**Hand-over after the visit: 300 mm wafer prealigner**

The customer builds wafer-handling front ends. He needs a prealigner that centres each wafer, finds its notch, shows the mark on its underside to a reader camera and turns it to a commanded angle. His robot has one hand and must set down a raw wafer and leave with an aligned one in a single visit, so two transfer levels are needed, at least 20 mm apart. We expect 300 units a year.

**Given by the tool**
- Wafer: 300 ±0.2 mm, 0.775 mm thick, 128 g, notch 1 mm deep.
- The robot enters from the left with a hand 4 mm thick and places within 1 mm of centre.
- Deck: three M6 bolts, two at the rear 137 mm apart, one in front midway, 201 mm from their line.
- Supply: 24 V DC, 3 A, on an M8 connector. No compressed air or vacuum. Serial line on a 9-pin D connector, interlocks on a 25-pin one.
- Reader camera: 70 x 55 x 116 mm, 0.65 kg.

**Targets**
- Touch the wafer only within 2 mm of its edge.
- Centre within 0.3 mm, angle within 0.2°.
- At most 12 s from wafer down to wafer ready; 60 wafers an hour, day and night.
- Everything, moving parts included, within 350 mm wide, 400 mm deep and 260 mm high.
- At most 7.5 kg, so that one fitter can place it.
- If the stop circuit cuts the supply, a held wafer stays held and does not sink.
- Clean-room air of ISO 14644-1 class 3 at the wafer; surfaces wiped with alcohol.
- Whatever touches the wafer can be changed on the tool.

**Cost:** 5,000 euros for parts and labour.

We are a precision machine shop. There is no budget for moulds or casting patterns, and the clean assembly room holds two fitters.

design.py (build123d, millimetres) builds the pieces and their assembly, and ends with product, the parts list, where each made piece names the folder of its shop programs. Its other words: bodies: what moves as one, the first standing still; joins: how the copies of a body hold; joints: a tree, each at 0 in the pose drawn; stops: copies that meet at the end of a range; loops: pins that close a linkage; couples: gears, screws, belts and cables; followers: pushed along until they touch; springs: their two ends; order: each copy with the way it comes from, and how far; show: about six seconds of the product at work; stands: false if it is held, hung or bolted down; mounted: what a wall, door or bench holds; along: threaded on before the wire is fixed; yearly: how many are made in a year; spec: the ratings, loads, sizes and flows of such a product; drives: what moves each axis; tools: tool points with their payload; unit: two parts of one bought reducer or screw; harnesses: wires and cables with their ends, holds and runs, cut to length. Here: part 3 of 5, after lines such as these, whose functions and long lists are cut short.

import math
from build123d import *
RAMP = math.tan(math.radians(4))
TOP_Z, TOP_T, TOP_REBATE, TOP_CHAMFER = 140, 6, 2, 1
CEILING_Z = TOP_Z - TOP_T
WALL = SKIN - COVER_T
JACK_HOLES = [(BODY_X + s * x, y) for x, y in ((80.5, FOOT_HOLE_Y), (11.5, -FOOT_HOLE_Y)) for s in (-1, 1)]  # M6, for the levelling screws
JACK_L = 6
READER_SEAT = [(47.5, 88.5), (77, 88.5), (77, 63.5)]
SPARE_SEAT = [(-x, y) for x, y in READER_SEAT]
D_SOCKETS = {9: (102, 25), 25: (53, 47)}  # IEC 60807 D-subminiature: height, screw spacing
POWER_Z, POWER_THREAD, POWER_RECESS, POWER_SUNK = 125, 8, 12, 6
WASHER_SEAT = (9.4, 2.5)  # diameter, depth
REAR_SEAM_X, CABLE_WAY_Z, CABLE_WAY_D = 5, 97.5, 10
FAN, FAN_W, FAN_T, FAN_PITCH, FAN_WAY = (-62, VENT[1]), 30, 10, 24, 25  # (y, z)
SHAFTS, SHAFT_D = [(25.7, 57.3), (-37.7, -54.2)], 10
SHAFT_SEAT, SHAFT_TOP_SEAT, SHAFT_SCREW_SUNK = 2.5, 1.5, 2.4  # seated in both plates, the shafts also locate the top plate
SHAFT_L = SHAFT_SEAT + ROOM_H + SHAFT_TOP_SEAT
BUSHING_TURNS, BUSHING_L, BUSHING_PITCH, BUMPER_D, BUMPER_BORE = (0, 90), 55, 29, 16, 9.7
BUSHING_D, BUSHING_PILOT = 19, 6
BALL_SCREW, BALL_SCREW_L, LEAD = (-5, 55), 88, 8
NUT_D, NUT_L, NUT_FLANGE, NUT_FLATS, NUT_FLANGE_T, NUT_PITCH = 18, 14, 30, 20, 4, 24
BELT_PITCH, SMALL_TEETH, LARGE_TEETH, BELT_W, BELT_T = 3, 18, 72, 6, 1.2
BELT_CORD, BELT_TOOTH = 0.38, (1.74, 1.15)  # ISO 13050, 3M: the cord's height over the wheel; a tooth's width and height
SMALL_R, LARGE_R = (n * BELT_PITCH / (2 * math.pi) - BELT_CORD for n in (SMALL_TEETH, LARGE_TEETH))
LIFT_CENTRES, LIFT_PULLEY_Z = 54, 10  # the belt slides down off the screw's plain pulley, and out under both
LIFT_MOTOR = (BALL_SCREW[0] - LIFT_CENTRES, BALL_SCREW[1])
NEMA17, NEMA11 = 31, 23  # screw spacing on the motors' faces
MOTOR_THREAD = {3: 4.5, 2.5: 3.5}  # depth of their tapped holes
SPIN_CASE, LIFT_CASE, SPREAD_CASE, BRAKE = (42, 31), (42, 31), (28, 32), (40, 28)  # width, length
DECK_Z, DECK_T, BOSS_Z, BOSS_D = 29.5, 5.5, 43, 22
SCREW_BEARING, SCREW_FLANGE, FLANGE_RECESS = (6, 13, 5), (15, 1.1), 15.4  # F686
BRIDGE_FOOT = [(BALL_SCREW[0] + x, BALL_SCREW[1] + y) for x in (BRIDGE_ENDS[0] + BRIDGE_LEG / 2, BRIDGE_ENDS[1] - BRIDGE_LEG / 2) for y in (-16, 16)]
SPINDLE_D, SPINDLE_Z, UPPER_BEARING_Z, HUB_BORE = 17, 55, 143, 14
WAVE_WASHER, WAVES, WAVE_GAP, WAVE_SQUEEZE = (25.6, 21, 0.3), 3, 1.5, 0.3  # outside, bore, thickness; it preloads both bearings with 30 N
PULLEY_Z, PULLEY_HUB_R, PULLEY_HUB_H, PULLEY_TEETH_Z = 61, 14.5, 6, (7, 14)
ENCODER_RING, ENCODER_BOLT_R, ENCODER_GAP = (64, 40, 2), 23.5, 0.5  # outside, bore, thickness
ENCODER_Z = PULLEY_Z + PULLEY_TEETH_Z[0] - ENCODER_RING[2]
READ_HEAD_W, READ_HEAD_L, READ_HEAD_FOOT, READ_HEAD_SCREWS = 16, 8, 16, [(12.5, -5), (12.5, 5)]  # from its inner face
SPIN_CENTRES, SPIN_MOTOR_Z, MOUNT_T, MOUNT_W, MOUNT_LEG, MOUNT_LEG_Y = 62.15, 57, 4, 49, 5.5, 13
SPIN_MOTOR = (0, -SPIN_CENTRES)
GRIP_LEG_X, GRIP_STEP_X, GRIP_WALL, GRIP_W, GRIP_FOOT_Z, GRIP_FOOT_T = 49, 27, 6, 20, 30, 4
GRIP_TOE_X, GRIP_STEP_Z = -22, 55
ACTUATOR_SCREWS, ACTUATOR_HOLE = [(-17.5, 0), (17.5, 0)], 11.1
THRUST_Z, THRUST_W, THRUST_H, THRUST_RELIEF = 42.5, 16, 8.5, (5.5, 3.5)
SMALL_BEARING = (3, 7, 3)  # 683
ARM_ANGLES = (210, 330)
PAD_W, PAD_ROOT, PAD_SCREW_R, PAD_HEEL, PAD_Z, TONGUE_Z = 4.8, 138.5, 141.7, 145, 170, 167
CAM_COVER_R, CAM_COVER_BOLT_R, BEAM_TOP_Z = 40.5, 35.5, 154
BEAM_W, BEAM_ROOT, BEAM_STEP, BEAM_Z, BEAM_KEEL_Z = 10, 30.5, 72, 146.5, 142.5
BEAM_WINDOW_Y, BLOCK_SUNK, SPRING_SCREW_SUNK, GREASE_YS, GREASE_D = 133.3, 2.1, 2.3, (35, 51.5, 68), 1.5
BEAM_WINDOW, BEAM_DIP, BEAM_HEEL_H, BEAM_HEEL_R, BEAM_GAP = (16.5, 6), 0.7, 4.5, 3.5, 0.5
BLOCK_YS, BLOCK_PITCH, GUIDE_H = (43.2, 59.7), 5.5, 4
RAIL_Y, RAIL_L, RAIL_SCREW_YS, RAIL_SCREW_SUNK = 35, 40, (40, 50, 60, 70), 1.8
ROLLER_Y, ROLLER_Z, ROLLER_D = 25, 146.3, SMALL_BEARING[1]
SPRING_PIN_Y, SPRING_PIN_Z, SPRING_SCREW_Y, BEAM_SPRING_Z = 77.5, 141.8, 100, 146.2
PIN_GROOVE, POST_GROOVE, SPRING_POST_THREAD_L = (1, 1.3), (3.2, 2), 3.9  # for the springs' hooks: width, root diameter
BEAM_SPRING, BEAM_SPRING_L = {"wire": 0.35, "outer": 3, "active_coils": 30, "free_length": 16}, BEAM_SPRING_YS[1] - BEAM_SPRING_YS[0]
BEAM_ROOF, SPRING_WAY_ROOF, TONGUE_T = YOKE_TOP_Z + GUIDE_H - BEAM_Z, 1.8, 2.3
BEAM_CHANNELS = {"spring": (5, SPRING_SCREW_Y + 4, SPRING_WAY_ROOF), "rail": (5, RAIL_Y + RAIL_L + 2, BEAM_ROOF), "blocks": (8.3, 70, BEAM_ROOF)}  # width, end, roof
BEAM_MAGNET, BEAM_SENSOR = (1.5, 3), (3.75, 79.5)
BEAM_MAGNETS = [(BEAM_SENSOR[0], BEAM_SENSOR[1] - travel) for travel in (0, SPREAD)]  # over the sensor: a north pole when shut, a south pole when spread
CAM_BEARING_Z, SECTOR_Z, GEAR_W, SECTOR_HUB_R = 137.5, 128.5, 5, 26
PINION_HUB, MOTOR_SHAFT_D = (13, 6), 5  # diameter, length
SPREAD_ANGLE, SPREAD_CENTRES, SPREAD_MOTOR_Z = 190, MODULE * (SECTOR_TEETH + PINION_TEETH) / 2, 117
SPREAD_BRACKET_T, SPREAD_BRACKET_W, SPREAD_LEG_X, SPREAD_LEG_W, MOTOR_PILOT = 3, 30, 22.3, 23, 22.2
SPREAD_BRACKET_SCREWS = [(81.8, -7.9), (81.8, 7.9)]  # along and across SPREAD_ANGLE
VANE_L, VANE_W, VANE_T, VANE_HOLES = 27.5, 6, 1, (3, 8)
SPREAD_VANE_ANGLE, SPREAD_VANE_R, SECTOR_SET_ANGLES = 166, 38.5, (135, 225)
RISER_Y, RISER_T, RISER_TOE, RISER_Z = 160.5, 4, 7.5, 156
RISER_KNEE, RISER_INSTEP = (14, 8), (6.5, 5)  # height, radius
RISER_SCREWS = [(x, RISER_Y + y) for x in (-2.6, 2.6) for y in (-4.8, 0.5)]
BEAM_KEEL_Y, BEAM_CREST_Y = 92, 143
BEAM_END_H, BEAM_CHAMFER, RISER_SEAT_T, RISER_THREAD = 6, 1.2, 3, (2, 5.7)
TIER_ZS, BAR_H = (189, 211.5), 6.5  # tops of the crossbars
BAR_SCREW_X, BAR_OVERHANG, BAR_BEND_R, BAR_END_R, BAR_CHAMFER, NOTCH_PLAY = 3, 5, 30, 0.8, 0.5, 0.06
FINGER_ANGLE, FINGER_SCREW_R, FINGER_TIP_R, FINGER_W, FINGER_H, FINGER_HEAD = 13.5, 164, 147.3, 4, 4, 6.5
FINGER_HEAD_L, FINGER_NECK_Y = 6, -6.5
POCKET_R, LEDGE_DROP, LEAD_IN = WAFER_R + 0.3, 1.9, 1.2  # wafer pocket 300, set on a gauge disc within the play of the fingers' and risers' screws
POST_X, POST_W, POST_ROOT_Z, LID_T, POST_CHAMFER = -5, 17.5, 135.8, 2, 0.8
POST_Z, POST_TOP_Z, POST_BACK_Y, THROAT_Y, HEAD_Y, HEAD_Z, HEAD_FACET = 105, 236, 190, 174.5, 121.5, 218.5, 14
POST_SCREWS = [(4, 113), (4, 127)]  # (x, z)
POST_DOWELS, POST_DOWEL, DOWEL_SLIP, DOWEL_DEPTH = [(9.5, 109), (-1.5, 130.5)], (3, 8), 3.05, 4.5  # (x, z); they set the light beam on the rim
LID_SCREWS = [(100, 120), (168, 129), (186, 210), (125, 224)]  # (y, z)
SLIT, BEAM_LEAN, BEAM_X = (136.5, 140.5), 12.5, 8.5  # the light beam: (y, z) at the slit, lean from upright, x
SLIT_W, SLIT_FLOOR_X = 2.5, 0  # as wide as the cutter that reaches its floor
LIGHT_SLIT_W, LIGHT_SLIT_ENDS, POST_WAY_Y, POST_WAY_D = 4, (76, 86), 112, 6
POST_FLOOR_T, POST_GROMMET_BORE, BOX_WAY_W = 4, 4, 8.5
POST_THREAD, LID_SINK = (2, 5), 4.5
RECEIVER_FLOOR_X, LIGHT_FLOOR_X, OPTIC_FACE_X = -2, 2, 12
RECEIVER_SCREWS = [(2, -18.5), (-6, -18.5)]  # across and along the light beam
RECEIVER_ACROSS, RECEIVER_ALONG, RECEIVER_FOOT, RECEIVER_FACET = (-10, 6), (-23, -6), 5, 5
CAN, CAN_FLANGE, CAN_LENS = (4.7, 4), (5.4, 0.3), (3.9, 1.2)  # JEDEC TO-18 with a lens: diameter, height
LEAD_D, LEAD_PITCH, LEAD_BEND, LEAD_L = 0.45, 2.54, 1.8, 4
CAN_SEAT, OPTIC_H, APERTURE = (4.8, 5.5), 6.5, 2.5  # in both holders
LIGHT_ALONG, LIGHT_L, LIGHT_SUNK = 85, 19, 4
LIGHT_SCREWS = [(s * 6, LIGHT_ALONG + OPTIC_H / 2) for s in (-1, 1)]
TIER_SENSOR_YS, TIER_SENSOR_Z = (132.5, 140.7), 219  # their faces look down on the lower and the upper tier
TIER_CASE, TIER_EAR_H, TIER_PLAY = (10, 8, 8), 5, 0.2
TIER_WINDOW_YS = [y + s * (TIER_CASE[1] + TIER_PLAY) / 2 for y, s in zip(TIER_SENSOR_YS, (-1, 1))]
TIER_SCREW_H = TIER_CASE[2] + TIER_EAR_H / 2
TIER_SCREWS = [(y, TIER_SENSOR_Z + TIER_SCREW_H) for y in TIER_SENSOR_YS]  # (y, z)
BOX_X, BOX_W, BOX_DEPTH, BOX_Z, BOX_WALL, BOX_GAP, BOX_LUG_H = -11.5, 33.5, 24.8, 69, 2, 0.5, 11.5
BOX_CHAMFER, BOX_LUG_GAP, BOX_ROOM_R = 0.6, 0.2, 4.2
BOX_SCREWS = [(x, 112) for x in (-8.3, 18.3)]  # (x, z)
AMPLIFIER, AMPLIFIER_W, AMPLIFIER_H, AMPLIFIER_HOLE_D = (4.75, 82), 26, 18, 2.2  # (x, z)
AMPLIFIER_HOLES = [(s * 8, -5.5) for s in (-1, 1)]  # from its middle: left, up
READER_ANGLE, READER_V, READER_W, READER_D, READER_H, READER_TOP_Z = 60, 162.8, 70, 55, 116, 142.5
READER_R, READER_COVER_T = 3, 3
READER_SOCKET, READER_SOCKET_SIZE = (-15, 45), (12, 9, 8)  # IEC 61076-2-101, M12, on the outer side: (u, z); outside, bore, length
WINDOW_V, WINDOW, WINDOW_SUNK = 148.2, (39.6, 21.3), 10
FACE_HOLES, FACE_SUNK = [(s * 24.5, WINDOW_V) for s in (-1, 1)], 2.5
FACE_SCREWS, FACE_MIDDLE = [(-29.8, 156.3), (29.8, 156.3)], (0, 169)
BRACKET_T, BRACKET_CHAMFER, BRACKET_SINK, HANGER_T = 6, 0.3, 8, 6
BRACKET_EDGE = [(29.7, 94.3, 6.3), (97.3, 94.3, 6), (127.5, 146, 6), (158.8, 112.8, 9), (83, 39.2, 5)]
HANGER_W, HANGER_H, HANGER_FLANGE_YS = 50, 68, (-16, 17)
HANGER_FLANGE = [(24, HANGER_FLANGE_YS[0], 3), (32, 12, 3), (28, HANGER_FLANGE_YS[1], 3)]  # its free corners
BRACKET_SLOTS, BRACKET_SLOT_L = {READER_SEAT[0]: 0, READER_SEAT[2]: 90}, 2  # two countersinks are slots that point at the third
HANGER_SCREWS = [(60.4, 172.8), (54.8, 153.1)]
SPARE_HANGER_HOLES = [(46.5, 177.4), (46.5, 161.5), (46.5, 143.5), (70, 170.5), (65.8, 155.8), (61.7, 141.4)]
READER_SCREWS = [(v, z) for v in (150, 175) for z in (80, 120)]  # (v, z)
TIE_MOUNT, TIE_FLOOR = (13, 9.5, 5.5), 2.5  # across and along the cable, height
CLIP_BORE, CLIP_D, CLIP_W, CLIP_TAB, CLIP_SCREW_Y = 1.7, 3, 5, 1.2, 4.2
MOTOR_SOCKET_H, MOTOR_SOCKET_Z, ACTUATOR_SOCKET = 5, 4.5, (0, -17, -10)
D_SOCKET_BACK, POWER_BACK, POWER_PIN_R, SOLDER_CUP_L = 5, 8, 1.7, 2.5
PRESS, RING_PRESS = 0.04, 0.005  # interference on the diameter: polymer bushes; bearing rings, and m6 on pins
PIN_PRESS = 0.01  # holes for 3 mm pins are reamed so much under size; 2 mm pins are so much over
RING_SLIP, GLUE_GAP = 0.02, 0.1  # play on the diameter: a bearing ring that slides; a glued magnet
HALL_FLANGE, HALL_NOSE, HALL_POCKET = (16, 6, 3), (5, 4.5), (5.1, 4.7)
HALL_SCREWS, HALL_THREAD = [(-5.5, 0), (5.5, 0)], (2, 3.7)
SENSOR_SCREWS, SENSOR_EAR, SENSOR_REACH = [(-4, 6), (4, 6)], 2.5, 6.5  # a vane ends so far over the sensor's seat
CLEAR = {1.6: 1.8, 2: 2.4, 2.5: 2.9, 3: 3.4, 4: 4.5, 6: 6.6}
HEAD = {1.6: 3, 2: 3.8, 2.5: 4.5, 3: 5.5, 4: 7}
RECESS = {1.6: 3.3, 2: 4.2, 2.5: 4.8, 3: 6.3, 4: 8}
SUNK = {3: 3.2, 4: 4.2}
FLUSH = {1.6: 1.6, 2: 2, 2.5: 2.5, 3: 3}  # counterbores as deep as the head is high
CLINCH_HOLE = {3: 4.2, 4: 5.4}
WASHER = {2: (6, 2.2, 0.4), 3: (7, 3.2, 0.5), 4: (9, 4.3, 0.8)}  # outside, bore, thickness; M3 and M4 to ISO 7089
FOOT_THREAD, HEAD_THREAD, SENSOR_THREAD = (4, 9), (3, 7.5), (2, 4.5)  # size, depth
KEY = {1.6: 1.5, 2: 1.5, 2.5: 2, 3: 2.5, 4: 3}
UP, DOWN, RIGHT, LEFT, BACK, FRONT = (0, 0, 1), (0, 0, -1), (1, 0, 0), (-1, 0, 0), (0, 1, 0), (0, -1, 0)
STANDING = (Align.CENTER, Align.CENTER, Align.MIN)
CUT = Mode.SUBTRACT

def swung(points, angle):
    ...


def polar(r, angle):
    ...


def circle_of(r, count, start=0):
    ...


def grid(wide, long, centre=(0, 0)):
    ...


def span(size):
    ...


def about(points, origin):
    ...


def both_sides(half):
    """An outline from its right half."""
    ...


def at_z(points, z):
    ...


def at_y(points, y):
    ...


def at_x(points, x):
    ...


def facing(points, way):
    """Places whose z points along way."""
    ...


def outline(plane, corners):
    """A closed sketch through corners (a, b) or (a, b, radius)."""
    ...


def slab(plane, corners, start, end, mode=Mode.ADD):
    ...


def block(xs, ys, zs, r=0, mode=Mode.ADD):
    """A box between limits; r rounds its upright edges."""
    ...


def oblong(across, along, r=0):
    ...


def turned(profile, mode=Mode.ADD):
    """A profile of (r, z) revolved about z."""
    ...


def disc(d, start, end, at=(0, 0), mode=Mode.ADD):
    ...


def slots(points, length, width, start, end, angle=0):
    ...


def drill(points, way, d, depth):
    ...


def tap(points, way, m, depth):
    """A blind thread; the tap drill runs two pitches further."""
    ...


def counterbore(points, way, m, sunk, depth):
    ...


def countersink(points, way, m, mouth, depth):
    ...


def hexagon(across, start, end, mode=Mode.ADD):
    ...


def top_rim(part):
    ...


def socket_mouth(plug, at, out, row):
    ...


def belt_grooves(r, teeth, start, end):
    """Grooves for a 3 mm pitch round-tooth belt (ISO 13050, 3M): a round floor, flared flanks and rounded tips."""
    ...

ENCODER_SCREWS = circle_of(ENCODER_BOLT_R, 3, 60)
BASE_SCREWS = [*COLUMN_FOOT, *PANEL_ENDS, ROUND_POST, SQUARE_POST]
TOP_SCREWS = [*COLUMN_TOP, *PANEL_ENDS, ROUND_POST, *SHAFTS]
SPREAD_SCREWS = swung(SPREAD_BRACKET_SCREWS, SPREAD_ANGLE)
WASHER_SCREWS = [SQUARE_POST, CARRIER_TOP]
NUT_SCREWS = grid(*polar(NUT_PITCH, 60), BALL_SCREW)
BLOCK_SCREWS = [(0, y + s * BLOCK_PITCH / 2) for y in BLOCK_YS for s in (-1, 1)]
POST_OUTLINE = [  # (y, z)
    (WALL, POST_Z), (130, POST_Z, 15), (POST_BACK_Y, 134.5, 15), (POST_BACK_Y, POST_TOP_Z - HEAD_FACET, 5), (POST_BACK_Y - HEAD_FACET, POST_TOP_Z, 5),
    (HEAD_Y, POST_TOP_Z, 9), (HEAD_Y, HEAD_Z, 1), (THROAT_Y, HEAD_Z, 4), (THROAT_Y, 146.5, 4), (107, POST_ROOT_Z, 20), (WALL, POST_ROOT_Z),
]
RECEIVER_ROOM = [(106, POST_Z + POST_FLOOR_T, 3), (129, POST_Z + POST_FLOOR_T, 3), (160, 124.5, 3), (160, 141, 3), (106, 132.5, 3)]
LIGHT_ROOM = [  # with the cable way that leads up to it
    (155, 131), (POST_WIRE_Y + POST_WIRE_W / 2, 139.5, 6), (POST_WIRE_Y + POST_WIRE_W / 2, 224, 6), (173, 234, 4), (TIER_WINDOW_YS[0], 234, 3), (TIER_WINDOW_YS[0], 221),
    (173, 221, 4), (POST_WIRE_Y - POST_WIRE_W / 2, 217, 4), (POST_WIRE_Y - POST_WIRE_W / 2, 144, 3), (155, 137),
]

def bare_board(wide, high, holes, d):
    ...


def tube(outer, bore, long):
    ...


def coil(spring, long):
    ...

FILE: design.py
def make_spread_bracket():
    """Hangs the spread motor from the top plate; about the motor's axis, x outward"""
    high, half, screws = CEILING_Z - SPREAD_MOTOR_Z, SPREAD_BRACKET_W / 2, about(SPREAD_BRACKET_SCREWS, (SPREAD_CENTRES, 0))
    leg = [(SPREAD_LEG_X, y) for y in span(SPREAD_LEG_W)]
    with BuildPart() as bracket:
        slab(Plane.XY, [(-half, -half, 2), (half, -half), *leg, (half, half), (-half, half, 2)], 0, high)
        block((-half, half), (-half, half), (SPREAD_BRACKET_T, high), mode=CUT)
        disc(MOTOR_PILOT, 0, SPREAD_BRACKET_T, mode=CUT)
        drill(at_z(grid(NEMA11, NEMA11), 0), UP, CLEAR[2.5], SPREAD_BRACKET_T)
        tap(at_z(screws, high), DOWN, *HEAD_THREAD)
    return bracket.part


def make_beam():
    """Along y; z = 0 at its underside over the yoke."""
    half, end, floor = BEAM_W / 2, RISER_Y + RISER_T, BEAM_KEEL_Z - BEAM_Z
    top, seat = BEAM_TOP_Z - BEAM_Z, RISER_Z - BEAM_Z
    toe = RISER_Y - RISER_TOE
    side = [(BEAM_ROOT, 0), (BEAM_STEP, 0), (BEAM_STEP, floor), (BEAM_KEEL_Y, floor), (toe, seat - BEAM_END_H), (toe, seat), (BEAM_CREST_Y, seat), (BEAM_STEP, top), (BEAM_ROOT, top)]
    with BuildPart() as beam:
        slab(Plane.YZ, side, -half, half)
        chamfer([e for e in beam.edges() if abs(e.center().X) > half - 0.01 and min(v.Z for v in e.vertices()) > top - 0.01], BEAM_CHAMFER)
        slab(Plane.YZ, [(toe, seat - BEAM_END_H), (end, seat - BEAM_HEEL_H, BEAM_HEEL_R), (end, seat), (toe, seat)], -half, half)  # seat of the riser
        with Locations(*[Plane((s * (half - BEAM_CHAMFER - 0.15), toe, seat + 0.15), z_dir=(s, 0, 0)) for s in (-1, 1)]):
            Cone(0, 2, 2, align=STANDING, mode=CUT)  # the chamfers run out round
        for wide, far, roof in BEAM_CHANNELS.values():
            block((-wide / 2, wide / 2), (ROLLER_Y, far), (floor, roof), 1.5, CUT)
        slab(Plane.XY, both_sides([(ROLLER_D / 2, ROLLER_Y - ROLLER_D / 2, 3.4), (ROLLER_D / 2, BEAM_ROOT)]), BEAM_ROOF, BEAM_ROOF + TONGUE_T)  # tongue for the roller
        drill([(0, ROLLER_Y, 0)], UP, SMALL_BEARING[0] - PIN_PRESS, top)
        slots([(0, y) for y in BLOCK_YS], BLOCK_PITCH + 5, 5, top - BLOCK_SUNK, top, 90)
        drill(at_z(BLOCK_SCREWS, 0), UP, CLEAR[2], top)
        drill([(0, y, 0) for y in GREASE_YS], UP, GREASE_D, top)  # for grease
        drill(at_z(BEAM_MAGNETS, floor), UP, BEAM_MAGNET[0] + GLUE_GAP, BEAM_MAGNET[1])
        drill([(0, SPRING_SCREW_Y, 0)], UP, 3, seat)
        drill([(0, SPRING_SCREW_Y, top - SPRING_SCREW_SUNK)], UP, RECESS[3], seat)
        slots([(0, BEAM_WINDOW_Y)], *BEAM_WINDOW, floor, seat, 90)
        slab(Plane.YZ, [(BEAM_CREST_Y, seat), (toe - 2, seat - BEAM_DIP, 2), (toe - 0.5, seat)], -half, half, CUT)  # dip before the riser
        slab(Plane.YZ, [(BEAM_ROOT, top - BEAM_CHAMFER), (BEAM_ROOT + BEAM_CHAMFER, top), (BEAM_ROOT, top)], -half, half, CUT)  # chamfer at the root
        drill(at_z(RISER_SCREWS, 0), UP, RECESS[2], seat - RISER_SEAT_T)
        drill(at_z(RISER_SCREWS, 0), UP, CLEAR[2], seat)
        for _, y in RISER_SCREWS[:2]:
            block((-half, half), (y - 1.2, y + 1.2), (0, seat - RISER_SEAT_T), mode=CUT)  # the counterbores open to the sides
    return beam.part


def make_riser():
    """y = 0 on its inner face, z = 0 on the beam."""
    half, tiers = BEAM_W / 2, [z - RISER_Z for z in TIER_ZS]
    with BuildPart() as riser:
        slab(Plane.YZ, [(-RISER_TOE, 0), (RISER_T, 0), (RISER_T, tiers[1]), (0, tiers[1]), (0, *RISER_KNEE), (-RISER_TOE, *RISER_INSTEP)], -half, half)
        for z in tiers:
            block((-half, half), (0, RISER_T / 2), (z - BAR_H, z + 0.05), mode=CUT)  # half laps for the crossbars
            drill([(s * BAR_SCREW_X, 0, z - BAR_H / 2) for s in (-1, 1)], BACK, CLEAR[2], RISER_T)
        tap(at_z(about(RISER_SCREWS, (0, RISER_Y)), 0), UP, *RISER_THREAD)
    return riser.part


def make_crossbar():
    """y = 0 on its inner face, z = 0 on top; its ends stand square to the fingers."""

    def by_finger(points, side=1):
        return about(swung([(side * a, FINGER_SCREW_R + b, *r) for a, b, *r in points], -side * FINGER_ANGLE), (0, RISER_Y))

    inner, outer = by_finger([(BAR_OVERHANG, b, BAR_END_R) for b in span(RISER_T)])
    slope = math.tan(math.radians(FINGER_ANGLE))
    with BuildPart() as bar:
        half = [(inner[0] + inner[1] / slope, 0, BAR_BEND_R), inner, outer, (outer[0] + (outer[1] - RISER_T) / slope, RISER_T, BAR_BEND_R)]
        slab(Plane.XY, both_sides(half), -BAR_H, 0)
        chamfer(top_rim(bar), BAR_CHAMFER)
        block(span(BEAM_W + NOTCH_PLAY), (RISER_T / 2, RISER_T), (-BAR_H, 0), mode=CUT)
        drill([(s * BAR_SCREW_X, 0, -BAR_H / 2) for s in (-1, 1)], BACK, 2, RISER_T)
        for side in (-1, 1):
            slab(Plane.XY, by_finger(oblong(span(FINGER_HEAD + NOTCH_PLAY), span(FINGER_HEAD_L)), side), -FINGER_H, 0, CUT)
            drill(at_z(by_finger([(0, 0)], side), 0), DOWN, 2, BAR_H)
    return bar.part


def make_finger():
    """Points along -y from its screw."""
    tip, wall, ledge = FINGER_TIP_R - FINGER_SCREW_R, POCKET_R - FINGER_SCREW_R, FINGER_H - LEDGE_DROP
    half = [(FINGER_W / 2, tip, 0.8), (FINGER_W / 2, FINGER_NECK_Y, 5), (FINGER_HEAD / 2, -FINGER_HEAD_L / 2, 2), (FINGER_HEAD / 2, FINGER_HEAD_L / 2, 0.5)]
    step = [(tip, ledge - RAMP * (wall - tip)), (wall, ledge), (wall, FINGER_H - LEAD_IN), (wall + LEAD_IN, FINGER_H), (tip, FINGER_H)]
    with BuildPart() as finger:
        slab(Plane.XY, both_sides(half), 0, FINGER_H)
        slab(Plane.YZ, step, *span(FINGER_HEAD), CUT)
        counterbore([(0, 0, FINGER_H)], DOWN, 2, FLUSH[2], FINGER_H)
    return finger.part


def make_beam_spring():
    """Hooked at both ends; pulls 1 N shut and 2.5 N spread"""
    return coil(BEAM_SPRING, BEAM_SPRING_L)


# ======== Notch sensor and reader


def on_beam(points):
    """Points across and along the light beam, as (y, z) in the post's own coordinates."""
    return about(swung(points, -BEAM_LEAN), (WALL - SLIT[0], POST_Z - SLIT[1]))

def make_sensor_post():
    """A hollow C round the wafer's rim; x = 0 on its closed side, y = 0 on the column, z = 0 at its underside."""
    own, window = (WALL, POST_Z), oblong(TIER_WINDOW_YS, (HEAD_Z, TIER_SENSOR_Z + TIER_CASE[2]))
    with BuildPart() as post:
        slab(Plane.YZ, about(POST_OUTLINE, own), 0, POST_W)
        chamfer([e for e in post.faces().sort_by(Axis.X)[0].edges() if e.center().Y > 0.01], POST_CHAMFER)
        slab(Plane.YZ, about(RECEIVER_ROOM, own), RECEIVER_FLOOR_X - POST_X, POST_W, CUT)
        slab(Plane.YZ, about(LIGHT_ROOM, own), LIGHT_FLOOR_X - POST_X, POST_W, CUT)
        slab(Plane.YZ, on_beam(oblong((-SLIT_W / 2, SLIT_W / 2), (-6, 2))), SLIT_FLOOR_X - POST_X, POST_W, CUT)  # the receiver's slit
        slab(Plane.YZ, on_beam(oblong((-LIGHT_SLIT_W / 2, LIGHT_SLIT_W / 2), LIGHT_SLIT_ENDS)), BEAM_X - LIGHT_SLIT_W / 2 - POST_X, POST_W, CUT)  # the light's slit
        slab(Plane.YZ, about(window, own), LIGHT_FLOOR_X - POST_X, POST_W, CUT)  # for the tiers' sensors
        drill(at_x(on_beam(RECEIVER_SCREWS), 0), RIGHT, 3, POST_W)
        tap(at_x(on_beam(LIGHT_SCREWS) + about(TIER_SCREWS, own), LIGHT_FLOOR_X - POST_X), LEFT, *POST_THREAD)
        tap(at_x(about(LID_SCREWS, own), POST_W), LEFT, *POST_THREAD)
        tap(at_y(about(POST_SCREWS, (POST_X, POST_Z)), 0), BACK, *FOOT_THREAD)
        drill(at_y(about(POST_DOWELS, (POST_X, POST_Z)), 0), BACK, DOWEL_SLIP, DOWEL_DEPTH)
        drill([(REAR_SEAM_X - POST_X, POST_WAY_Y - WALL, 0)], UP, POST_WAY_D, POST_FLOOR_T + 2)  # cables go down into the junction box
    return post.part


def make_sensor_lid():
    with BuildPart() as lid:
        slab(Plane.YZ, about(POST_OUTLINE, (WALL, POST_Z)), 0, LID_T)
        chamfer([e for e in lid.faces().sort_by(Axis.X)[-1].edges() if e.center().Y > 0.01], POST_CHAMFER)
        countersink(at_x(about(LID_SCREWS, (WALL, POST_Z)), LID_T), LEFT, 2, LID_SINK, LID_T)
    return lid.part


def can_seat(mouth, way):
    """The seat of the LED or the photodiode; it ends in the stop that narrows the beam."""
    drill([mouth], way, *CAN_SEAT)
    drill([mouth], way, APERTURE, OPTIC_H)


def make_light_holder():
    """Aims the LED down the beam, which is z; x = 0 on the floor of its room, z = 0 at its underside"""
    thick = OPTIC_FACE_X - LIGHT_FLOOR_X
    with BuildPart() as holder:
        slab(Plane.YZ, oblong((-LIGHT_L / 2, LIGHT_L / 2), (0, OPTIC_H), 1), 0, thick)
        can_seat((BEAM_X - LIGHT_FLOOR_X, 0, OPTIC_H), DOWN)
        counterbore(at_x(about(LIGHT_SCREWS, (0, LIGHT_ALONG)), thick), LEFT, 2, LIGHT_SUNK, thick)
    return holder.part


def make_receiver_holder():
    """An angle that holds the photodiode under the slit; x = 0 on the floor of its room, z = 0 at the slit"""
    (front, back), (low, top) = RECEIVER_ACROSS, RECEIVER_ALONG
    thick, seat = OPTIC_FACE_X - RECEIVER_FLOOR_X, top - OPTIC_H
    with BuildPart() as holder:
        slab(Plane.YZ, [(front, low, 1), (back, low, 1), (back, top, 1), (front + RECEIVER_FACET, top, 1), (front, top - RECEIVER_FACET, 1)], 0, thick)
        block((RECEIVER_FOOT, thick), RECEIVER_ACROSS, (low, seat), mode=CUT)
        can_seat((BEAM_X - RECEIVER_FLOOR_X, 0, seat), UP)
        drill(at_x(RECEIVER_SCREWS, 0), RIGHT, CLEAR[3], RECEIVER_FOOT)
    return holder.part


def make_junction_box():
    """Open toward the body; x = 0 on its left side, y = 0 on the covers, z = 0 at its underside."""
    high, way = POST_Z - BOX_GAP - BOX_Z, REAR_SEAM_X - BOX_X
    with BuildPart() as box:
        block((0, BOX_W), (0, BOX_DEPTH), (0, high))
        chamfer(box.edges().filter_by(Axis.Y), BOX_CHAMFER)
        for plane, long, start, end in ((Plane.XY, BOX_W, 0, high), (Plane.ZY, high, -BOX_W, 0)):
            for edge, inward in ((0, BOX_CHAMFER), (long, -BOX_CHAMFER)):
                slab(plane, [(edge, BOX_DEPTH), (edge + inward, BOX_DEPTH), (edge, BOX_DEPTH - BOX_CHAMFER)], start, end, CUT)  # chamfers round the back
        for xs in ((BOX_CHAMFER, POST_X - BOX_LUG_GAP - BOX_X), (POST_X + POST_W + LID_T + BOX_LUG_GAP - BOX_X, BOX_W - BOX_CHAMFER)):
            block(xs, (0, BOX_WALL), (high, high + BOX_LUG_H))  # lugs beside the post
        fillet(box.edges().filter_by(Axis.Y).sort_by_distance((way, BOX_WALL / 2, high))[:2], 1)
        slab(Plane.XZ, oblong((BOX_WALL, BOX_W - BOX_WALL), (BOX_WALL, high - BOX_WALL), BOX_ROOM_R), BOX_WALL - BOX_DEPTH, 0, CUT)
        drill(at_y(about(BOX_SCREWS, (BOX_X, BOX_Z)), 0), BACK, CLEAR[3], BOX_WALL)
        block((way - BOX_WAY_W / 2, way + BOX_WAY_W / 2), (0, BOX_DEPTH - BOX_WALL), (high - BOX_WALL, high), mode=CUT)  # slides over the grommet
    return box.part


def make_edge_amplifier():
    """The board in the junction box that switches the LED and turns the photodiode's current into volts"""
    return bare_board(AMPLIFIER_W, AMPLIFIER_H, AMPLIFIER_HOLES, AMPLIFIER_HOLE_D)


def make_reader_bracket():
    """About the spindle's axis; z = 0 on the top plate."""
    with BuildPart() as bracket:
        slab(Plane.XY, BRACKET_EDGE, 0, BRACKET_T)
        chamfer(top_rim(bracket), BRACKET_CHAMFER)
        countersink([(*READER_SEAT[1], BRACKET_T)], DOWN, 4, BRACKET_SINK, BRACKET_T)
        for seat, angle in BRACKET_SLOTS.items():
            slots([seat], CLEAR[4] + BRACKET_SLOT_L, CLEAR[4], 0, BRACKET_T, angle)
            chamfer(bracket.edges(Select.LAST).group_by(Axis.Z)[-1], (BRACKET_SINK - CLEAR[4]) / 2)
        drill(at_z(swung(HANGER_SCREWS + SPARE_HANGER_HOLES, READER_ANGLE - 90), 0), UP, 4, BRACKET_T)
    return bracket.part


def make_reader_hanger():
    """An angle under the bracket; x = 0 on the reader's side, y = 0 at its middle, z = 0 on top"""
    own, (near, far) = (READER_W / 2, READER_V), HANGER_FLANGE_YS
    with BuildPart() as hanger:
        block((0, HANGER_T), span(HANGER_W), (-HANGER_H, 0))
        slab(Plane.XY, [(HANGER_T, near), *HANGER_FLANGE, (HANGER_T, far)], -HANGER_T, 0)
        drill(at_z(about(HANGER_SCREWS, own), 0), DOWN, CLEAR[4], HANGER_T)
        drill(at_x(about(READER_SCREWS, (READER_V, TOP_Z)), 0), RIGHT, CLEAR[4], HANGER_T)
    return hanger.part




def motor_socket(side, long):
    return side / 2 + MOTOR_SOCKET_H, 0, MOTOR_SOCKET_Z - long


def motor_case(side, long, pitch, m, extras=()):
    """A stepper with its face on z = 0 and its socket toward +x; extras are (diameter, length) of what stands behind it."""
    with BuildPart() as case:
        block((-side / 2, side / 2), (-side / 2, side / 2), (-long, 0))
        chamfer(case.edges().filter_by(Axis.Z), side / 14)
        disc(22, 0, 2)
        block((side / 2, side / 2 + MOTOR_SOCKET_H), (-6, 6), (1 - long, 2 * MOTOR_SOCKET_Z - 1 - long))
        socket_mouth("JST PH 4", motor_socket(side, long), RIGHT, BACK)
        for d, more in extras:
            disc(d, -long - more, -long)
            long += more
        disc(5.2, -20, 2, mode=CUT)
        drill(at_z(grid(pitch, pitch), 0), DOWN, m, MOTOR_THREAD[m])
    return case.part


def make_spin_motor():
    return motor_case(*SPIN_CASE, NEMA17, 3)


def make_lift_motor():
    return motor_case(*LIFT_CASE, NEMA17, 3, [BRAKE])


def make_spread_motor():
    return motor_case(*SPREAD_CASE, NEMA11, 2.5)


def motor_shaft(long):
    with BuildPart() as shaft:
        disc(MOTOR_SHAFT_D, -20, long)
        block((2, 3), (-3, 3), (4, long), mode=CUT)
    return shaft.part


def make_small_pulley(flanges=True):
    rim = [(10.5, 5.5), (10.5, 6.5), (SMALL_R, 6.5), (SMALL_R, 13.5), (10.5, 13.5), (10.5, 14.5)] if flanges else [(SMALL_R, 6.5), (SMALL_R, 13.5)]
    with BuildPart() as pulley:
        turned([(2.5, 0), (6.5, 0), (6.5, rim[0][1]), *rim, (2.5, rim[-1][1])])
        belt_grooves(SMALL_R, SMALL_TEETH, 6.5, 13.5)
        drill([(0, 0, 2.75)], RIGHT, 3, 7)
    return pulley.part


def belt(near_teeth, far_teeth, centres, phase=0):
    """A closed toothed belt from a wheel at the origin to one on +x; its first tooth lies phase pitches past the far end."""
    near_r, far_r = (teeth * BELT_PITCH / (2 * math.pi) for teeth in (near_teeth, far_teeth))
    angle = math.degrees(math.acos((near_r - far_r) / centres))

    def loop(more):
        with BuildLine(mode=Mode.PRIVATE) as line:
            far = CenterArc((centres, 0), far_r + more, 0, angle)
            near = CenterArc((0, 0), near_r + more, angle, 360 - 2 * angle)
            back = CenterArc((centres, 0), far_r + more, -angle, angle)
            Line(far @ 1, near @ 0)
            Line(near @ 1, back @ 0)
        return line.wire()

    cord = loop(0)
    count, first = round(cord.length / BELT_PITCH), cord.param_at_point((centres + far_r, 0))
    steps = [(first + (k + phase) / count) % 1 for k in range(count)]
    with BuildPart() as band:
        with BuildSketch():
            add(Face(loop(BELT_T - BELT_CORD), [loop(-BELT_CORD)]))
            with Locations(*[Plane(cord @ t, x_dir=cord % t, z_dir=UP).location for t in steps]):
                SlotOverall(2 * (BELT_TOOTH[1] + BELT_CORD), BELT_TOOTH[0], rotation=90)  # without the fillets at their roots
            add(Face(loop(BELT_T - BELT_CORD)), mode=Mode.INTERSECT)
        extrude(amount=BELT_W, dir=UP)
    return band.part


def make_ball_screw():
    """z = 0 at the shoulder that stands on the upper bearing."""
    end, journal, seat = LIFT_PULLEY_Z - BOSS_Z, (SCREW_BEARING[0] + RING_PRESS) / 2, -SCREW_BEARING[2]
    with BuildPart() as screw:
        turned([(0, end), (2.5, end), (2.5, end + 14.5), (3, end + 14.5), (3, seat - 1), (journal, seat), (journal, 0),
                (4, 0), (4, BALL_SCREW_L - 0.5), (3.5, BALL_SCREW_L), (0, BALL_SCREW_L)])
        block((2, 3), (-3, 3), (end, end + 6), mode=CUT)
    return screw.part


def make_ball_nut():
    with BuildPart() as nut:
        disc(NUT_FLANGE, -NUT_FLANGE_T, 0)
        block(span(NUT_FLATS), span(NUT_FLANGE + 1), (-NUT_FLANGE_T, 0), mode=Mode.INTERSECT)
        disc(NUT_D, 0, NUT_L)
        disc(8.1, -NUT_FLANGE_T, NUT_L, mode=CUT)
        drill(at_z(about(NUT_SCREWS, BALL_SCREW), 0), DOWN, 3, NUT_FLANGE_T)
    return nut.part


def make_screw_locknut():
    with BuildPart() as nut:
        hexagon(10, -4.5, -1)
        disc(8, -1, 0)
        disc(6, -4.5, 0, mode=CUT)
    return nut.part


def make_spindle_locknut():
    with BuildPart() as nut:
        turned([(SPINDLE_D / 2, -5), (14, -5), (14, -1), (12, 0), (SPINDLE_D / 2, 0)])
        with PolarLocations(14, 4):
            Box(4, 4, 12, mode=CUT)
    return nut.part


def make_wave_washer():
    """Its crests stand higher than its gap, and press."""
    outer, bore, t = WAVE_WASHER
    rise, steps = WAVE_GAP + WAVE_SQUEEZE - t, 8

    def section(k):
        z = rise * math.sin(math.pi * k / steps) ** 2
        return outline(Plane.XZ.rotated((0, 0, 360 * k / (steps * WAVES))), oblong((bore / 2, outer / 2), (z, z + t)))

    with BuildPart() as washer:
        for wave in range(WAVES):
            loft([section(wave * steps + k) for k in range(steps + 1)])
    return washer.part


def make_guide_shaft():
    with BuildPart() as shaft:
        disc(SHAFT_D - 0.02, 0, SHAFT_L)
        chamfer(shaft.edges().filter_by(GeomType.CIRCLE), 0.3)
        drill([(0, 0, 0)], UP, 4, 10)
        drill([(0, 0, SHAFT_L)], DOWN, 3, 8)
    return shaft.part


def make_ball_bushing():
    with BuildPart() as bushing:
        with BuildSketch():
            Circle(20)
            Rectangle(40, 25, mode=Mode.INTERSECT)
        extrude(amount=-6)
        disc(BUSHING_D - RING_SLIP, BUSHING_PILOT - BUSHING_L, BUSHING_PILOT)
        disc(SHAFT_D + 0.02, BUSHING_PILOT - BUSHING_L, BUSHING_PILOT, mode=CUT)
        counterbore(at_z(circle_of(BUSHING_PITCH / 2, 2), -6), UP, 4, 4, 6)
    return bushing.part


def make_grip_actuator():
    """z = 0 on its flange."""
    with BuildPart() as case:
        with BuildSketch():
            SlotOverall(42, 9)
        extrude(amount=-1)
        disc(26, -17, 0)
        disc(11, 0, 10)
        block((-5, 5), (ACTUATOR_SOCKET[1], -12), (ACTUATOR_SOCKET[2] - 4, ACTUATOR_SOCKET[2] + 4))
        socket_mouth("JST ZH 4", ACTUATOR_SOCKET, FRONT, RIGHT)
        disc(4.1, -8, 10, mode=CUT)
        drill(at_z(ACTUATOR_SCREWS, 0), DOWN, CLEAR[3], 1)
    return case.part


def make_grip_plunger():
    shoulder = THRUST_Z - GRIP_FOOT_Z
    with BuildPart() as plunger:
        disc(4, -8, shoulder)
        disc(3, shoulder, shoulder + 4)
    return plunger.part


def make_guide_rail():
    with BuildPart() as rail:
        block((-1.5, 1.5), (0, RAIL_L), (0, 2.6))
        for side in (-1, 1):
            slab(Plane.XZ, [(side * 1.5, 1.4), (side * 1.1, 1.8), (side * 1.5, 2.2)], -RAIL_L, 0, CUT)
        drill([(0, y - RAIL_Y, 0) for y in RAIL_SCREW_YS], UP, 1.6, 2.6)
    return rail.part


def make_guide_block():
    with BuildPart() as slider:
        block((-4, 4), (-8, 8), (1, GUIDE_H))
        slab(Plane.XZ, both_sides([(1.53, 0), (1.53, 1.42), (1.15, 1.8), (1.53, 2.18), (1.53, 2.63)]), -8, 8, CUT)
        drill([(0, s * BLOCK_PITCH / 2, GUIDE_H) for s in (-1, 1)], DOWN, 2, 1.5)
    return slider.part


def make_slot_sensor():
    """Stands on z = 0; the vane passes along y."""
    with BuildPart() as sensor:
        block((-6.7, 6.7), (-3, 3), (0, 12))
        block((-3, 3), (-3, 3), (5.5, 12), mode=CUT)
        block((-6.7, 6.7), (3, 9), (0, SENSOR_EAR))
        drill(at_z(SENSOR_SCREWS, 0), UP, 2.2, SENSOR_EAR)
    return sensor.part


def make_hall_sensor():
    """Senses along z, at the end of its nose; its lead leaves toward +x."""
    with BuildPart() as sensor:
        Box(*HALL_FLANGE, align=STANDING)
        fillet(sensor.edges().filter_by(Axis.Z), 1)
        disc(HALL_NOSE[0], 0, HALL_FLANGE[2] + HALL_NOSE[1])
        drill(at_z(HALL_SCREWS, 0), UP, 2.2, HALL_FLANGE[2])
    return sensor.part


def make_tier_sensor():
    """Looks down from z = 0; x = 0 on its seat."""
    thick, wide, high = TIER_CASE
    with BuildPart() as sensor:
        block((0, thick), span(wide), (0, high))
        slab(Plane.YZ, both_sides([(wide / 2, high), (wide / 2, high + TIER_EAR_H, 2)]), 0, SENSOR_EAR)
        drill([(0, 0, TIER_SCREW_H)], RIGHT, 2.2, SENSOR_EAR)
    return sensor.part


def make_encoder_ring():
    with BuildPart() as ring:
        add(tube(*ENCODER_RING))
        drill(at_z(ENCODER_SCREWS, 0), UP, CLEAR[2], ENCODER_RING[2])
    return ring.part


def make_read_head():
    """Looks up at the ring's track; x = 0 on its inner face, z = 0 on its seat."""
    with BuildPart() as head:
        block((0, READ_HEAD_L), span(READ_HEAD_W), (0, ENCODER_Z - ENCODER_GAP - GRIP_STEP_Z), 1)
        block((0, READ_HEAD_FOOT), span(READ_HEAD_W), (0, SENSOR_EAR), 1)
        drill(at_z(READ_HEAD_SCREWS, 0), UP, CLEAR[2], SENSOR_EAR)
    return head.part


def magnet(d, long):
    with BuildPart() as rod:
        disc(d, 0, long)
        chamfer(rod.edges().filter_by(GeomType.CIRCLE), 0.15)
    return rod.part


def lensed_can():
    """Looks along z, the front of its flange on z = 0; its two leads are cropped and bent toward +y."""
    (d, high), (flange, flange_t), (lens, dome) = CAN, CAN_FLANGE, CAN_LENS
    leads = circle_of(LEAD_PITCH / 2, 2)
    with BuildPart() as can:
        with BuildSketch(Plane.XZ):
            with BuildLine():
                TangentArc((0, high + dome), (lens / 2, high), tangent=(1, 0))
                Polyline((lens / 2, high), (d / 2, high), (d / 2, 0), (flange / 2, 0), (flange / 2, -flange_t), (0, -flange_t), (0, high + dome))
            make_face()
        revolve(axis=Axis.Z)
        for lead in leads:
            disc(LEAD_D, -LEAD_BEND - LEAD_D, 0, lead)
        with Locations(*facing(at_z(leads, -LEAD_BEND), BACK)):
            Cylinder(0.45 * LEAD_D, LEAD_L, align=STANDING)
    return can.part


def make_fan():
    """Blows along +x."""
    with BuildPart() as fan:
        slab(Plane.YZ, oblong((-FAN_W / 2, FAN_W / 2), (-FAN_W / 2, FAN_W / 2), 2.5), 0, FAN_T)
        drill([(0, 0, 0)], RIGHT, 28, FAN_T)
        drill(at_x(grid(FAN_PITCH, FAN_PITCH), 0), RIGHT, 3.2, FAN_T)
        with BuildSketch(Plane.YZ.offset(1)):
            Circle(7.5)
            with PolarLocations(10, 7):
                Rectangle(7, 1, rotation=25)
        extrude(amount=FAN_T - 3)
        with BuildSketch(Plane.YZ.offset(FAN_T - 2)):
            Circle(7.5)
            with PolarLocations(10.5, 4):
                Rectangle(8, 1.5)
        extrude(amount=2)
    return fan.part


def d_contacts(pins):
    """(x, z) from pin 1 on: the long row, then the short one."""
    return [(1.42 * (-1) ** k, (k - (pins - 1) / 2) * 1.385) for k in (*range(0, pins, 2), *range(1, pins, 2))]


def d_socket(pins):
    """Upright, its flange on y = 0 and its shell toward -y."""
    half, contacts = D_SOCKETS[pins][1] / 2, d_contacts(pins)
    with BuildPart() as socket:
        slab(Plane.XZ, oblong((-6.25, 6.25), (-half - 2.9, half + 2.9), 1), 0, 1)
        slab(Plane.XZ, [(3.95, 4 - half, 2), (3.95, half - 4, 2), (-3.95, half - 5.4, 2), (-3.95, 5.4 - half, 2)], 1, 7)
        slab(Plane.XZ, oblong((-5.3, 5.3), (2.9 - half, half - 2.9), 2), -D_SOCKET_BACK, 0)
        with Locations(*facing(at_y(contacts, D_SOCKET_BACK), BACK)):
            Cylinder(0.75, SOLDER_CUP_L, align=STANDING)
        drill(at_y(contacts, -7), BACK, 1.1, 4)
        drill([(0, 0, s * half) for s in (-1, 1)], FRONT, 3.1, 1)
    return socket.part


def make_socket_screw():
    with BuildPart() as screw:
        hexagon(4.75, 0, 5)
        disc(3, -5, 0)
        disc(2.5, 1, 5, mode=CUT)
    return screw.part


def make_power_socket():
    """IEC 61076-2-104, M8, 4 pins; its shoulder on z = 0."""
    with BuildPart() as socket:
        disc(POWER_THREAD, -POWER_BACK, 9)
        disc(10, 0, 2.5)
        disc(6, 3, 9, mode=CUT)
        for pin in circle_of(POWER_PIN_R, 4, 45):
            disc(1, -POWER_BACK - SOLDER_CUP_L, 8, pin)
    return socket.part


def reader_slice(zs):
    """The reader between two heights under its face, with the well of its window."""
    block(span(READER_W), span(READER_D), zs, READER_R)
    slab(Plane.XY, about(oblong(*map(span, WINDOW), READER_R), (0, READER_V - WINDOW_V)), -WINDOW_SUNK, 0, CUT)


def make_reader():
    """z = 0 on its cover's face, about the face's middle."""
    own, socket = (0, READER_V), tube(*READER_SOCKET_SIZE)
    with BuildPart() as case:
        reader_slice((-READER_H, -READER_COVER_T))
        drill(at_z(about(FACE_SCREWS, own), -READER_COVER_T), DOWN, 3, 7)
        drill(at_z(about([FACE_MIDDLE], own), -READER_COVER_T), DOWN, 2.5, 7)
        drill(at_x(about(READER_SCREWS, (READER_V, READER_TOP_Z)), READER_W / 2), LEFT, 4, 7.5)
        with Locations(*facing(at_y(about([READER_SOCKET], (0, READER_TOP_Z)), READER_D / 2), BACK)):
            add(socket)  # for its own lead
    return case.part


def make_reader_cover():
    own = (0, READER_V)
    with BuildPart() as lid:
        reader_slice((-READER_COVER_T, 0))
        chamfer(top_rim(lid), 0.5)
        drill(at_z(about(FACE_HOLES, own), 0), DOWN, CLEAR[3], READER_COVER_T)
        countersink(at_z(about(FACE_SCREWS, own), 0), DOWN, 3, 6.72, READER_COVER_T)
        drill(at_z(about([FACE_MIDDLE], own), 0), DOWN, 6, FACE_SUNK)
        drill(at_z(about([FACE_MIDDLE], own), 0), DOWN, CLEAR[2.5], READER_COVER_T)
    return lid.part


def make_reader_window():
    with BuildPart() as glass:
        block(*map(span, WINDOW), (0, 1.5), READER_R)
    return glass.part


def make_tie_mount():
    """The cable lies along y; the tie passes under its two bridges."""
    across, along, high = TIE_MOUNT
    with BuildPart() as mount:
        slab(Plane.XZ, both_sides([(across / 2, 0), (across / 2, TIE_FLOOR), (across / 2 - 1, high, 1)]), -along / 2, along / 2)
        block((-across, across), (-1.6, 1.6), (TIE_FLOOR, TIE_FLOOR + 1.5), mode=CUT)
        disc(7, TIE_FLOOR, high, mode=CUT)
        countersink([(0, 0, TIE_FLOOR)], DOWN, 3, 6.72, TIE_FLOOR)
    return mount.part


def make_cable_clip():
    """The lead lies along x."""
    with BuildPart() as clip:
        block(span(CLIP_W), (0, CLIP_SCREW_Y + CLIP_W / 2), (0, CLIP_TAB))
        slab(Plane.YZ, both_sides([(CLIP_D / 2, 0), (CLIP_D / 2, CLIP_D, 1.4)]), *span(CLIP_W))
        drill([(-CLIP_W / 2, 0, CLIP_D / 2)], RIGHT, CLIP_BORE, CLIP_W)
        drill([(0, CLIP_SCREW_Y, 0)], UP, 2.2, CLIP_TAB)
    return clip.part


def make_grommet(bore_d, hole_d, wall, lip):
    """Each lip is as thick as it is wide; z = 0 on the wall."""
    bore, neck, rim, r = bore_d / 2, hole_d / 2, hole_d / 2 + lip, lip / 2
    with BuildPart() as grommet:
        turned([(bore, -lip, r), (rim, -lip, r), (rim, 0), (neck, 0), (neck, wall), (rim, wall), (rim, wall + lip, r), (bore, wall + lip, r)])
    return grommet.part


def rings(bore, outer, wide):
    """A ball bearing's inner and outer ring."""
    race = bore + 0.32 * (outer - bore)
    return tube(race, bore, wide), tube(outer, race + 0.1, wide)


def flanged(ring, outer, flange):
    with BuildPart() as part:
        add(ring)
        add(tube(flange[0], outer, flange[1]))
    return part.part


def shank(m, long):
    return [(m / 2, 0.12 * m - long), (0.38 * m, -long), (0, -long)]


def cap_screw(m, long):
    with BuildPart() as screw:
        turned([(0, m), (0.46 * HEAD[m], m), (HEAD[m] / 2, 0.9 * m), (HEAD[m] / 2, 0), (m / 2, 0), *shank(m, long)])
        hexagon(KEY[m], 0.45 * m, m, CUT)
    return screw.part


def cross_recess(wide, top, deep):
    for plane in (Plane.XZ, Plane.YZ):
        slab(plane, both_sides([(wide / 8, top - deep), (wide / 2, top)]), -wide / 9, wide / 9, CUT)


def domed_screw(m, long, head, high, rim):
    """A pan or truss head with a cross recess."""
    with BuildPart() as screw:
        with BuildSketch(Plane.XZ):
            with BuildLine():
                TangentArc((0, high), (head / 2, rim), tangent=(1, 0))
                Polyline((head / 2, rim), (head / 2, 0), (m / 2, 0), *shank(m, long), (0, high))
            make_face()
        revolve(axis=Axis.Z)
        cross_recess(1.1 * m, high, 0.6 * high)
    return screw.part


def button_screw(m, long):
    high, head = 0.55 * m, 1.9 * m
    with BuildPart() as screw:
        with BuildSketch(Plane.XZ):
            with BuildLine():
                ThreePointArc((0.39 * m, high), (0.75 * m, 0.62 * high), (head / 2, 0.15 * high))
                Polyline((head / 2, 0.15 * high), (head / 2, 0), (m / 2, 0), *shank(m, long), (0, high), (0.39 * m, high))
            make_face()
        revolve(axis=Axis.Z)
        hexagon(0.625 * m, 0.4 * high, high, CUT)
    return screw.part


def sunk_screw(m, long, head, cross):
    with BuildPart() as screw:
        turned([(0, 0), (head / 2, 0), (m / 2, (m - head) / 2), *shank(m, long)])
        if cross:
            cross_recess(1.1 * m, 0, 0.5 * m)
        else:
            hexagon(0.65 * m, -0.44 * m, 0, CUT)
    return screw.part


def set_screw(m, long):
    with BuildPart() as screw:
        turned([(0, 0), (m / 2, 0), *shank(m, long)])
        hexagon(m / 2, -0.39 * long, 0, CUT)
    return screw.part


def grooved(post, wide, root, z):
    """A post with a groove at z for a spring's hook."""
    with BuildPart() as part:
        add(post)
        turned(oblong((root / 2, root), (z - wide / 2, z + wide / 2)), CUT)
    return part.part


def make_screw(kind, m, long):
    if "spring post" in kind:
        return grooved(cap_screw(m, long), *POST_GROOVE, BEAM_SPRING_Z - BEAM_TOP_Z + SPRING_SCREW_SUNK)
    if kind == "ISO4762":
        return cap_screw(m, long)
    if kind == "ISO4026":
        return set_screw(m, long)
    if kind == "ISO7380":
        return button_screw(m, long)
    if kind == "ISO10642":
        return sunk_screw(m, long, 2.24 * m, False)
    if kind == "ISO7045":
        return domed_screw(m, long, *{1.6: (3.2, 1.3, 0.55), 2: (4, 1.6, 0.7), 3: (5.6, 2.4, 1.1), 4: (8, 3.1, 1.4)}[m])
    if kind == "truss head screw":
        return domed_screw(m, long, 9.4, 2.5, 0.4)  # JIS B 1111
    return sunk_screw(m, long, 2 * m, True)  # JIS B 1111, countersunk


def dowel(d, long):
    with BuildPart() as pin:
        disc(d + RING_PRESS, 0, long)  # m6
        chamfer(pin.edges().filter_by(GeomType.CIRCLE), d / 10)
    return pin.part


def bush(outer, bore, long):
    return tube(outer + PRESS, bore, long)


def clinch_nut(m, outer, high):
    neck = CLINCH_HOLE[m]
    with BuildPart() as nut:
        turned([(m / 2, -0.9), (neck / 2, -0.9), (neck / 2, 0), (outer / 2, 0), (outer / 2, high), (m / 2, high)])
    return nut.part


# ======== Where the copies and their screws go

ENDS = [Rot(0, 0, 0), Rot(0, 0, 180)]  # the buffer's rear and front half
AT_READER = Rot(0, 0, READER_ANGLE - 90)
AT_SPREAD = Rot(0, 0, SPREAD_ANGLE) * Pos(SPREAD_CENTRES, 0, SPREAD_MOTOR_Z)
AT_SPREAD_MOTOR = AT_SPREAD * Rot(0, 0, 90)
AT_PINION = AT_SPREAD * Pos(0, 0, SECTOR_Z - SPREAD_MOTOR_Z) * Rot(0, 0, 90)
AT_SPIN_MOTOR = Pos(*SPIN_MOTOR, SPIN_MOTOR_Z)
AT_LIFT_MOTOR = Pos(*LIFT_MOTOR, DECK_Z + DECK_T) * Rot(180, 0, 0) * Rot(0, 0, 90)
AT_RECEIVER = Pos(RECEIVER_FLOOR_X, *SLIT) * Rot(-BEAM_LEAN, 0, 0)
AT_PHOTODIODE = AT_RECEIVER * Pos(BEAM_X - RECEIVER_FLOOR_X, 0, RECEIVER_ALONG[1] - OPTIC_H) * Rot(0, 0, 180)
AT_LIGHT = Pos(LIGHT_FLOOR_X, *SLIT) * Rot(-BEAM_LEAN, 0, 0) * Pos(0, 0, LIGHT_ALONG)
AT_LED = AT_LIGHT * Pos(BEAM_X - LIGHT_FLOOR_X, 0, OPTIC_H) * Rot(0, 180, 0)
AT_LOWER_SENSOR, AT_UPPER_SENSOR = (Pos(LIGHT_FLOOR_X, y, TIER_SENSOR_Z) for y in TIER_SENSOR_YS)
FLAT_FORWARD = Rot(0, 0, -90)

SMALL_PULLEYS = [Pos(*at, z) * FLAT_FORWARD for at, z in ((SPIN_MOTOR, PULLEY_Z + 0.5), (LIFT_MOTOR, LIFT_PULLEY_Z), (BALL_SCREW, LIFT_PULLEY_Z))]
AT_VANE = Rot(0, 0, SPREAD_VANE_ANGLE) * Pos(SPREAD_VANE_R, 0, SECTOR_Z - VANE_T)
FINGERS = [end * Rot(0, 0, s * FINGER_ANGLE) * Pos(0, FINGER_SCREW_R, z - FINGER_H) for end in ENDS for z in TIER_ZS for s in (-1, 1)]
PAD_SCREWS = [polar(PAD_SCREW_R, angle) for angle in ARM_ANGLES]


def from_above(points, z):
    return facing(at_z(points, z), UP)


def from_below(points, z):
    return facing(at_z(points, z), DOWN)


def at_both_ends(places):
    return [end * place for end in ENDS for place in places]


# The drives' set screws, the ball screw's locknut, the jaw rod's thread, and all screws on carriage, chuck, retainer and beams take a low-outgassing threadlocker.
SCREWS = {  # name: kind, size, length, places
    "Levelling screw": ("ISO4026", 6, JACK_L, from_above(JACK_HOLES, JACK_L)),
    "Bridge screw": ("ISO4762", 4, 10, from_below(BRIDGE_FOOT, SUNK[4])),
    "Base screw": ("ISO4762", 4, 10, from_below(BASE_SCREWS, SUNK[4])),
    "Shaft screw": ("ISO7380", 4, 10, from_below(SHAFTS, SHAFT_SCREW_SUNK)),
    "Top plate screw": ("ISO4762", 3, 8, from_above(TOP_SCREWS, TOP_Z - SUNK[3])),
    "Spread bracket screw": ("ISO4762", 3, 8, from_above(SPREAD_SCREWS, TOP_Z - SUNK[3])),
    "Post screw": ("ISO4762", 4, 10, from_above(WASHER_SCREWS, TOP_Z - WASHER_SEAT[1] + WASHER[4][2])),
    "Plug screw": ("truss head screw", 4, 6, from_above(SPARE_SEAT, TOP_Z)),
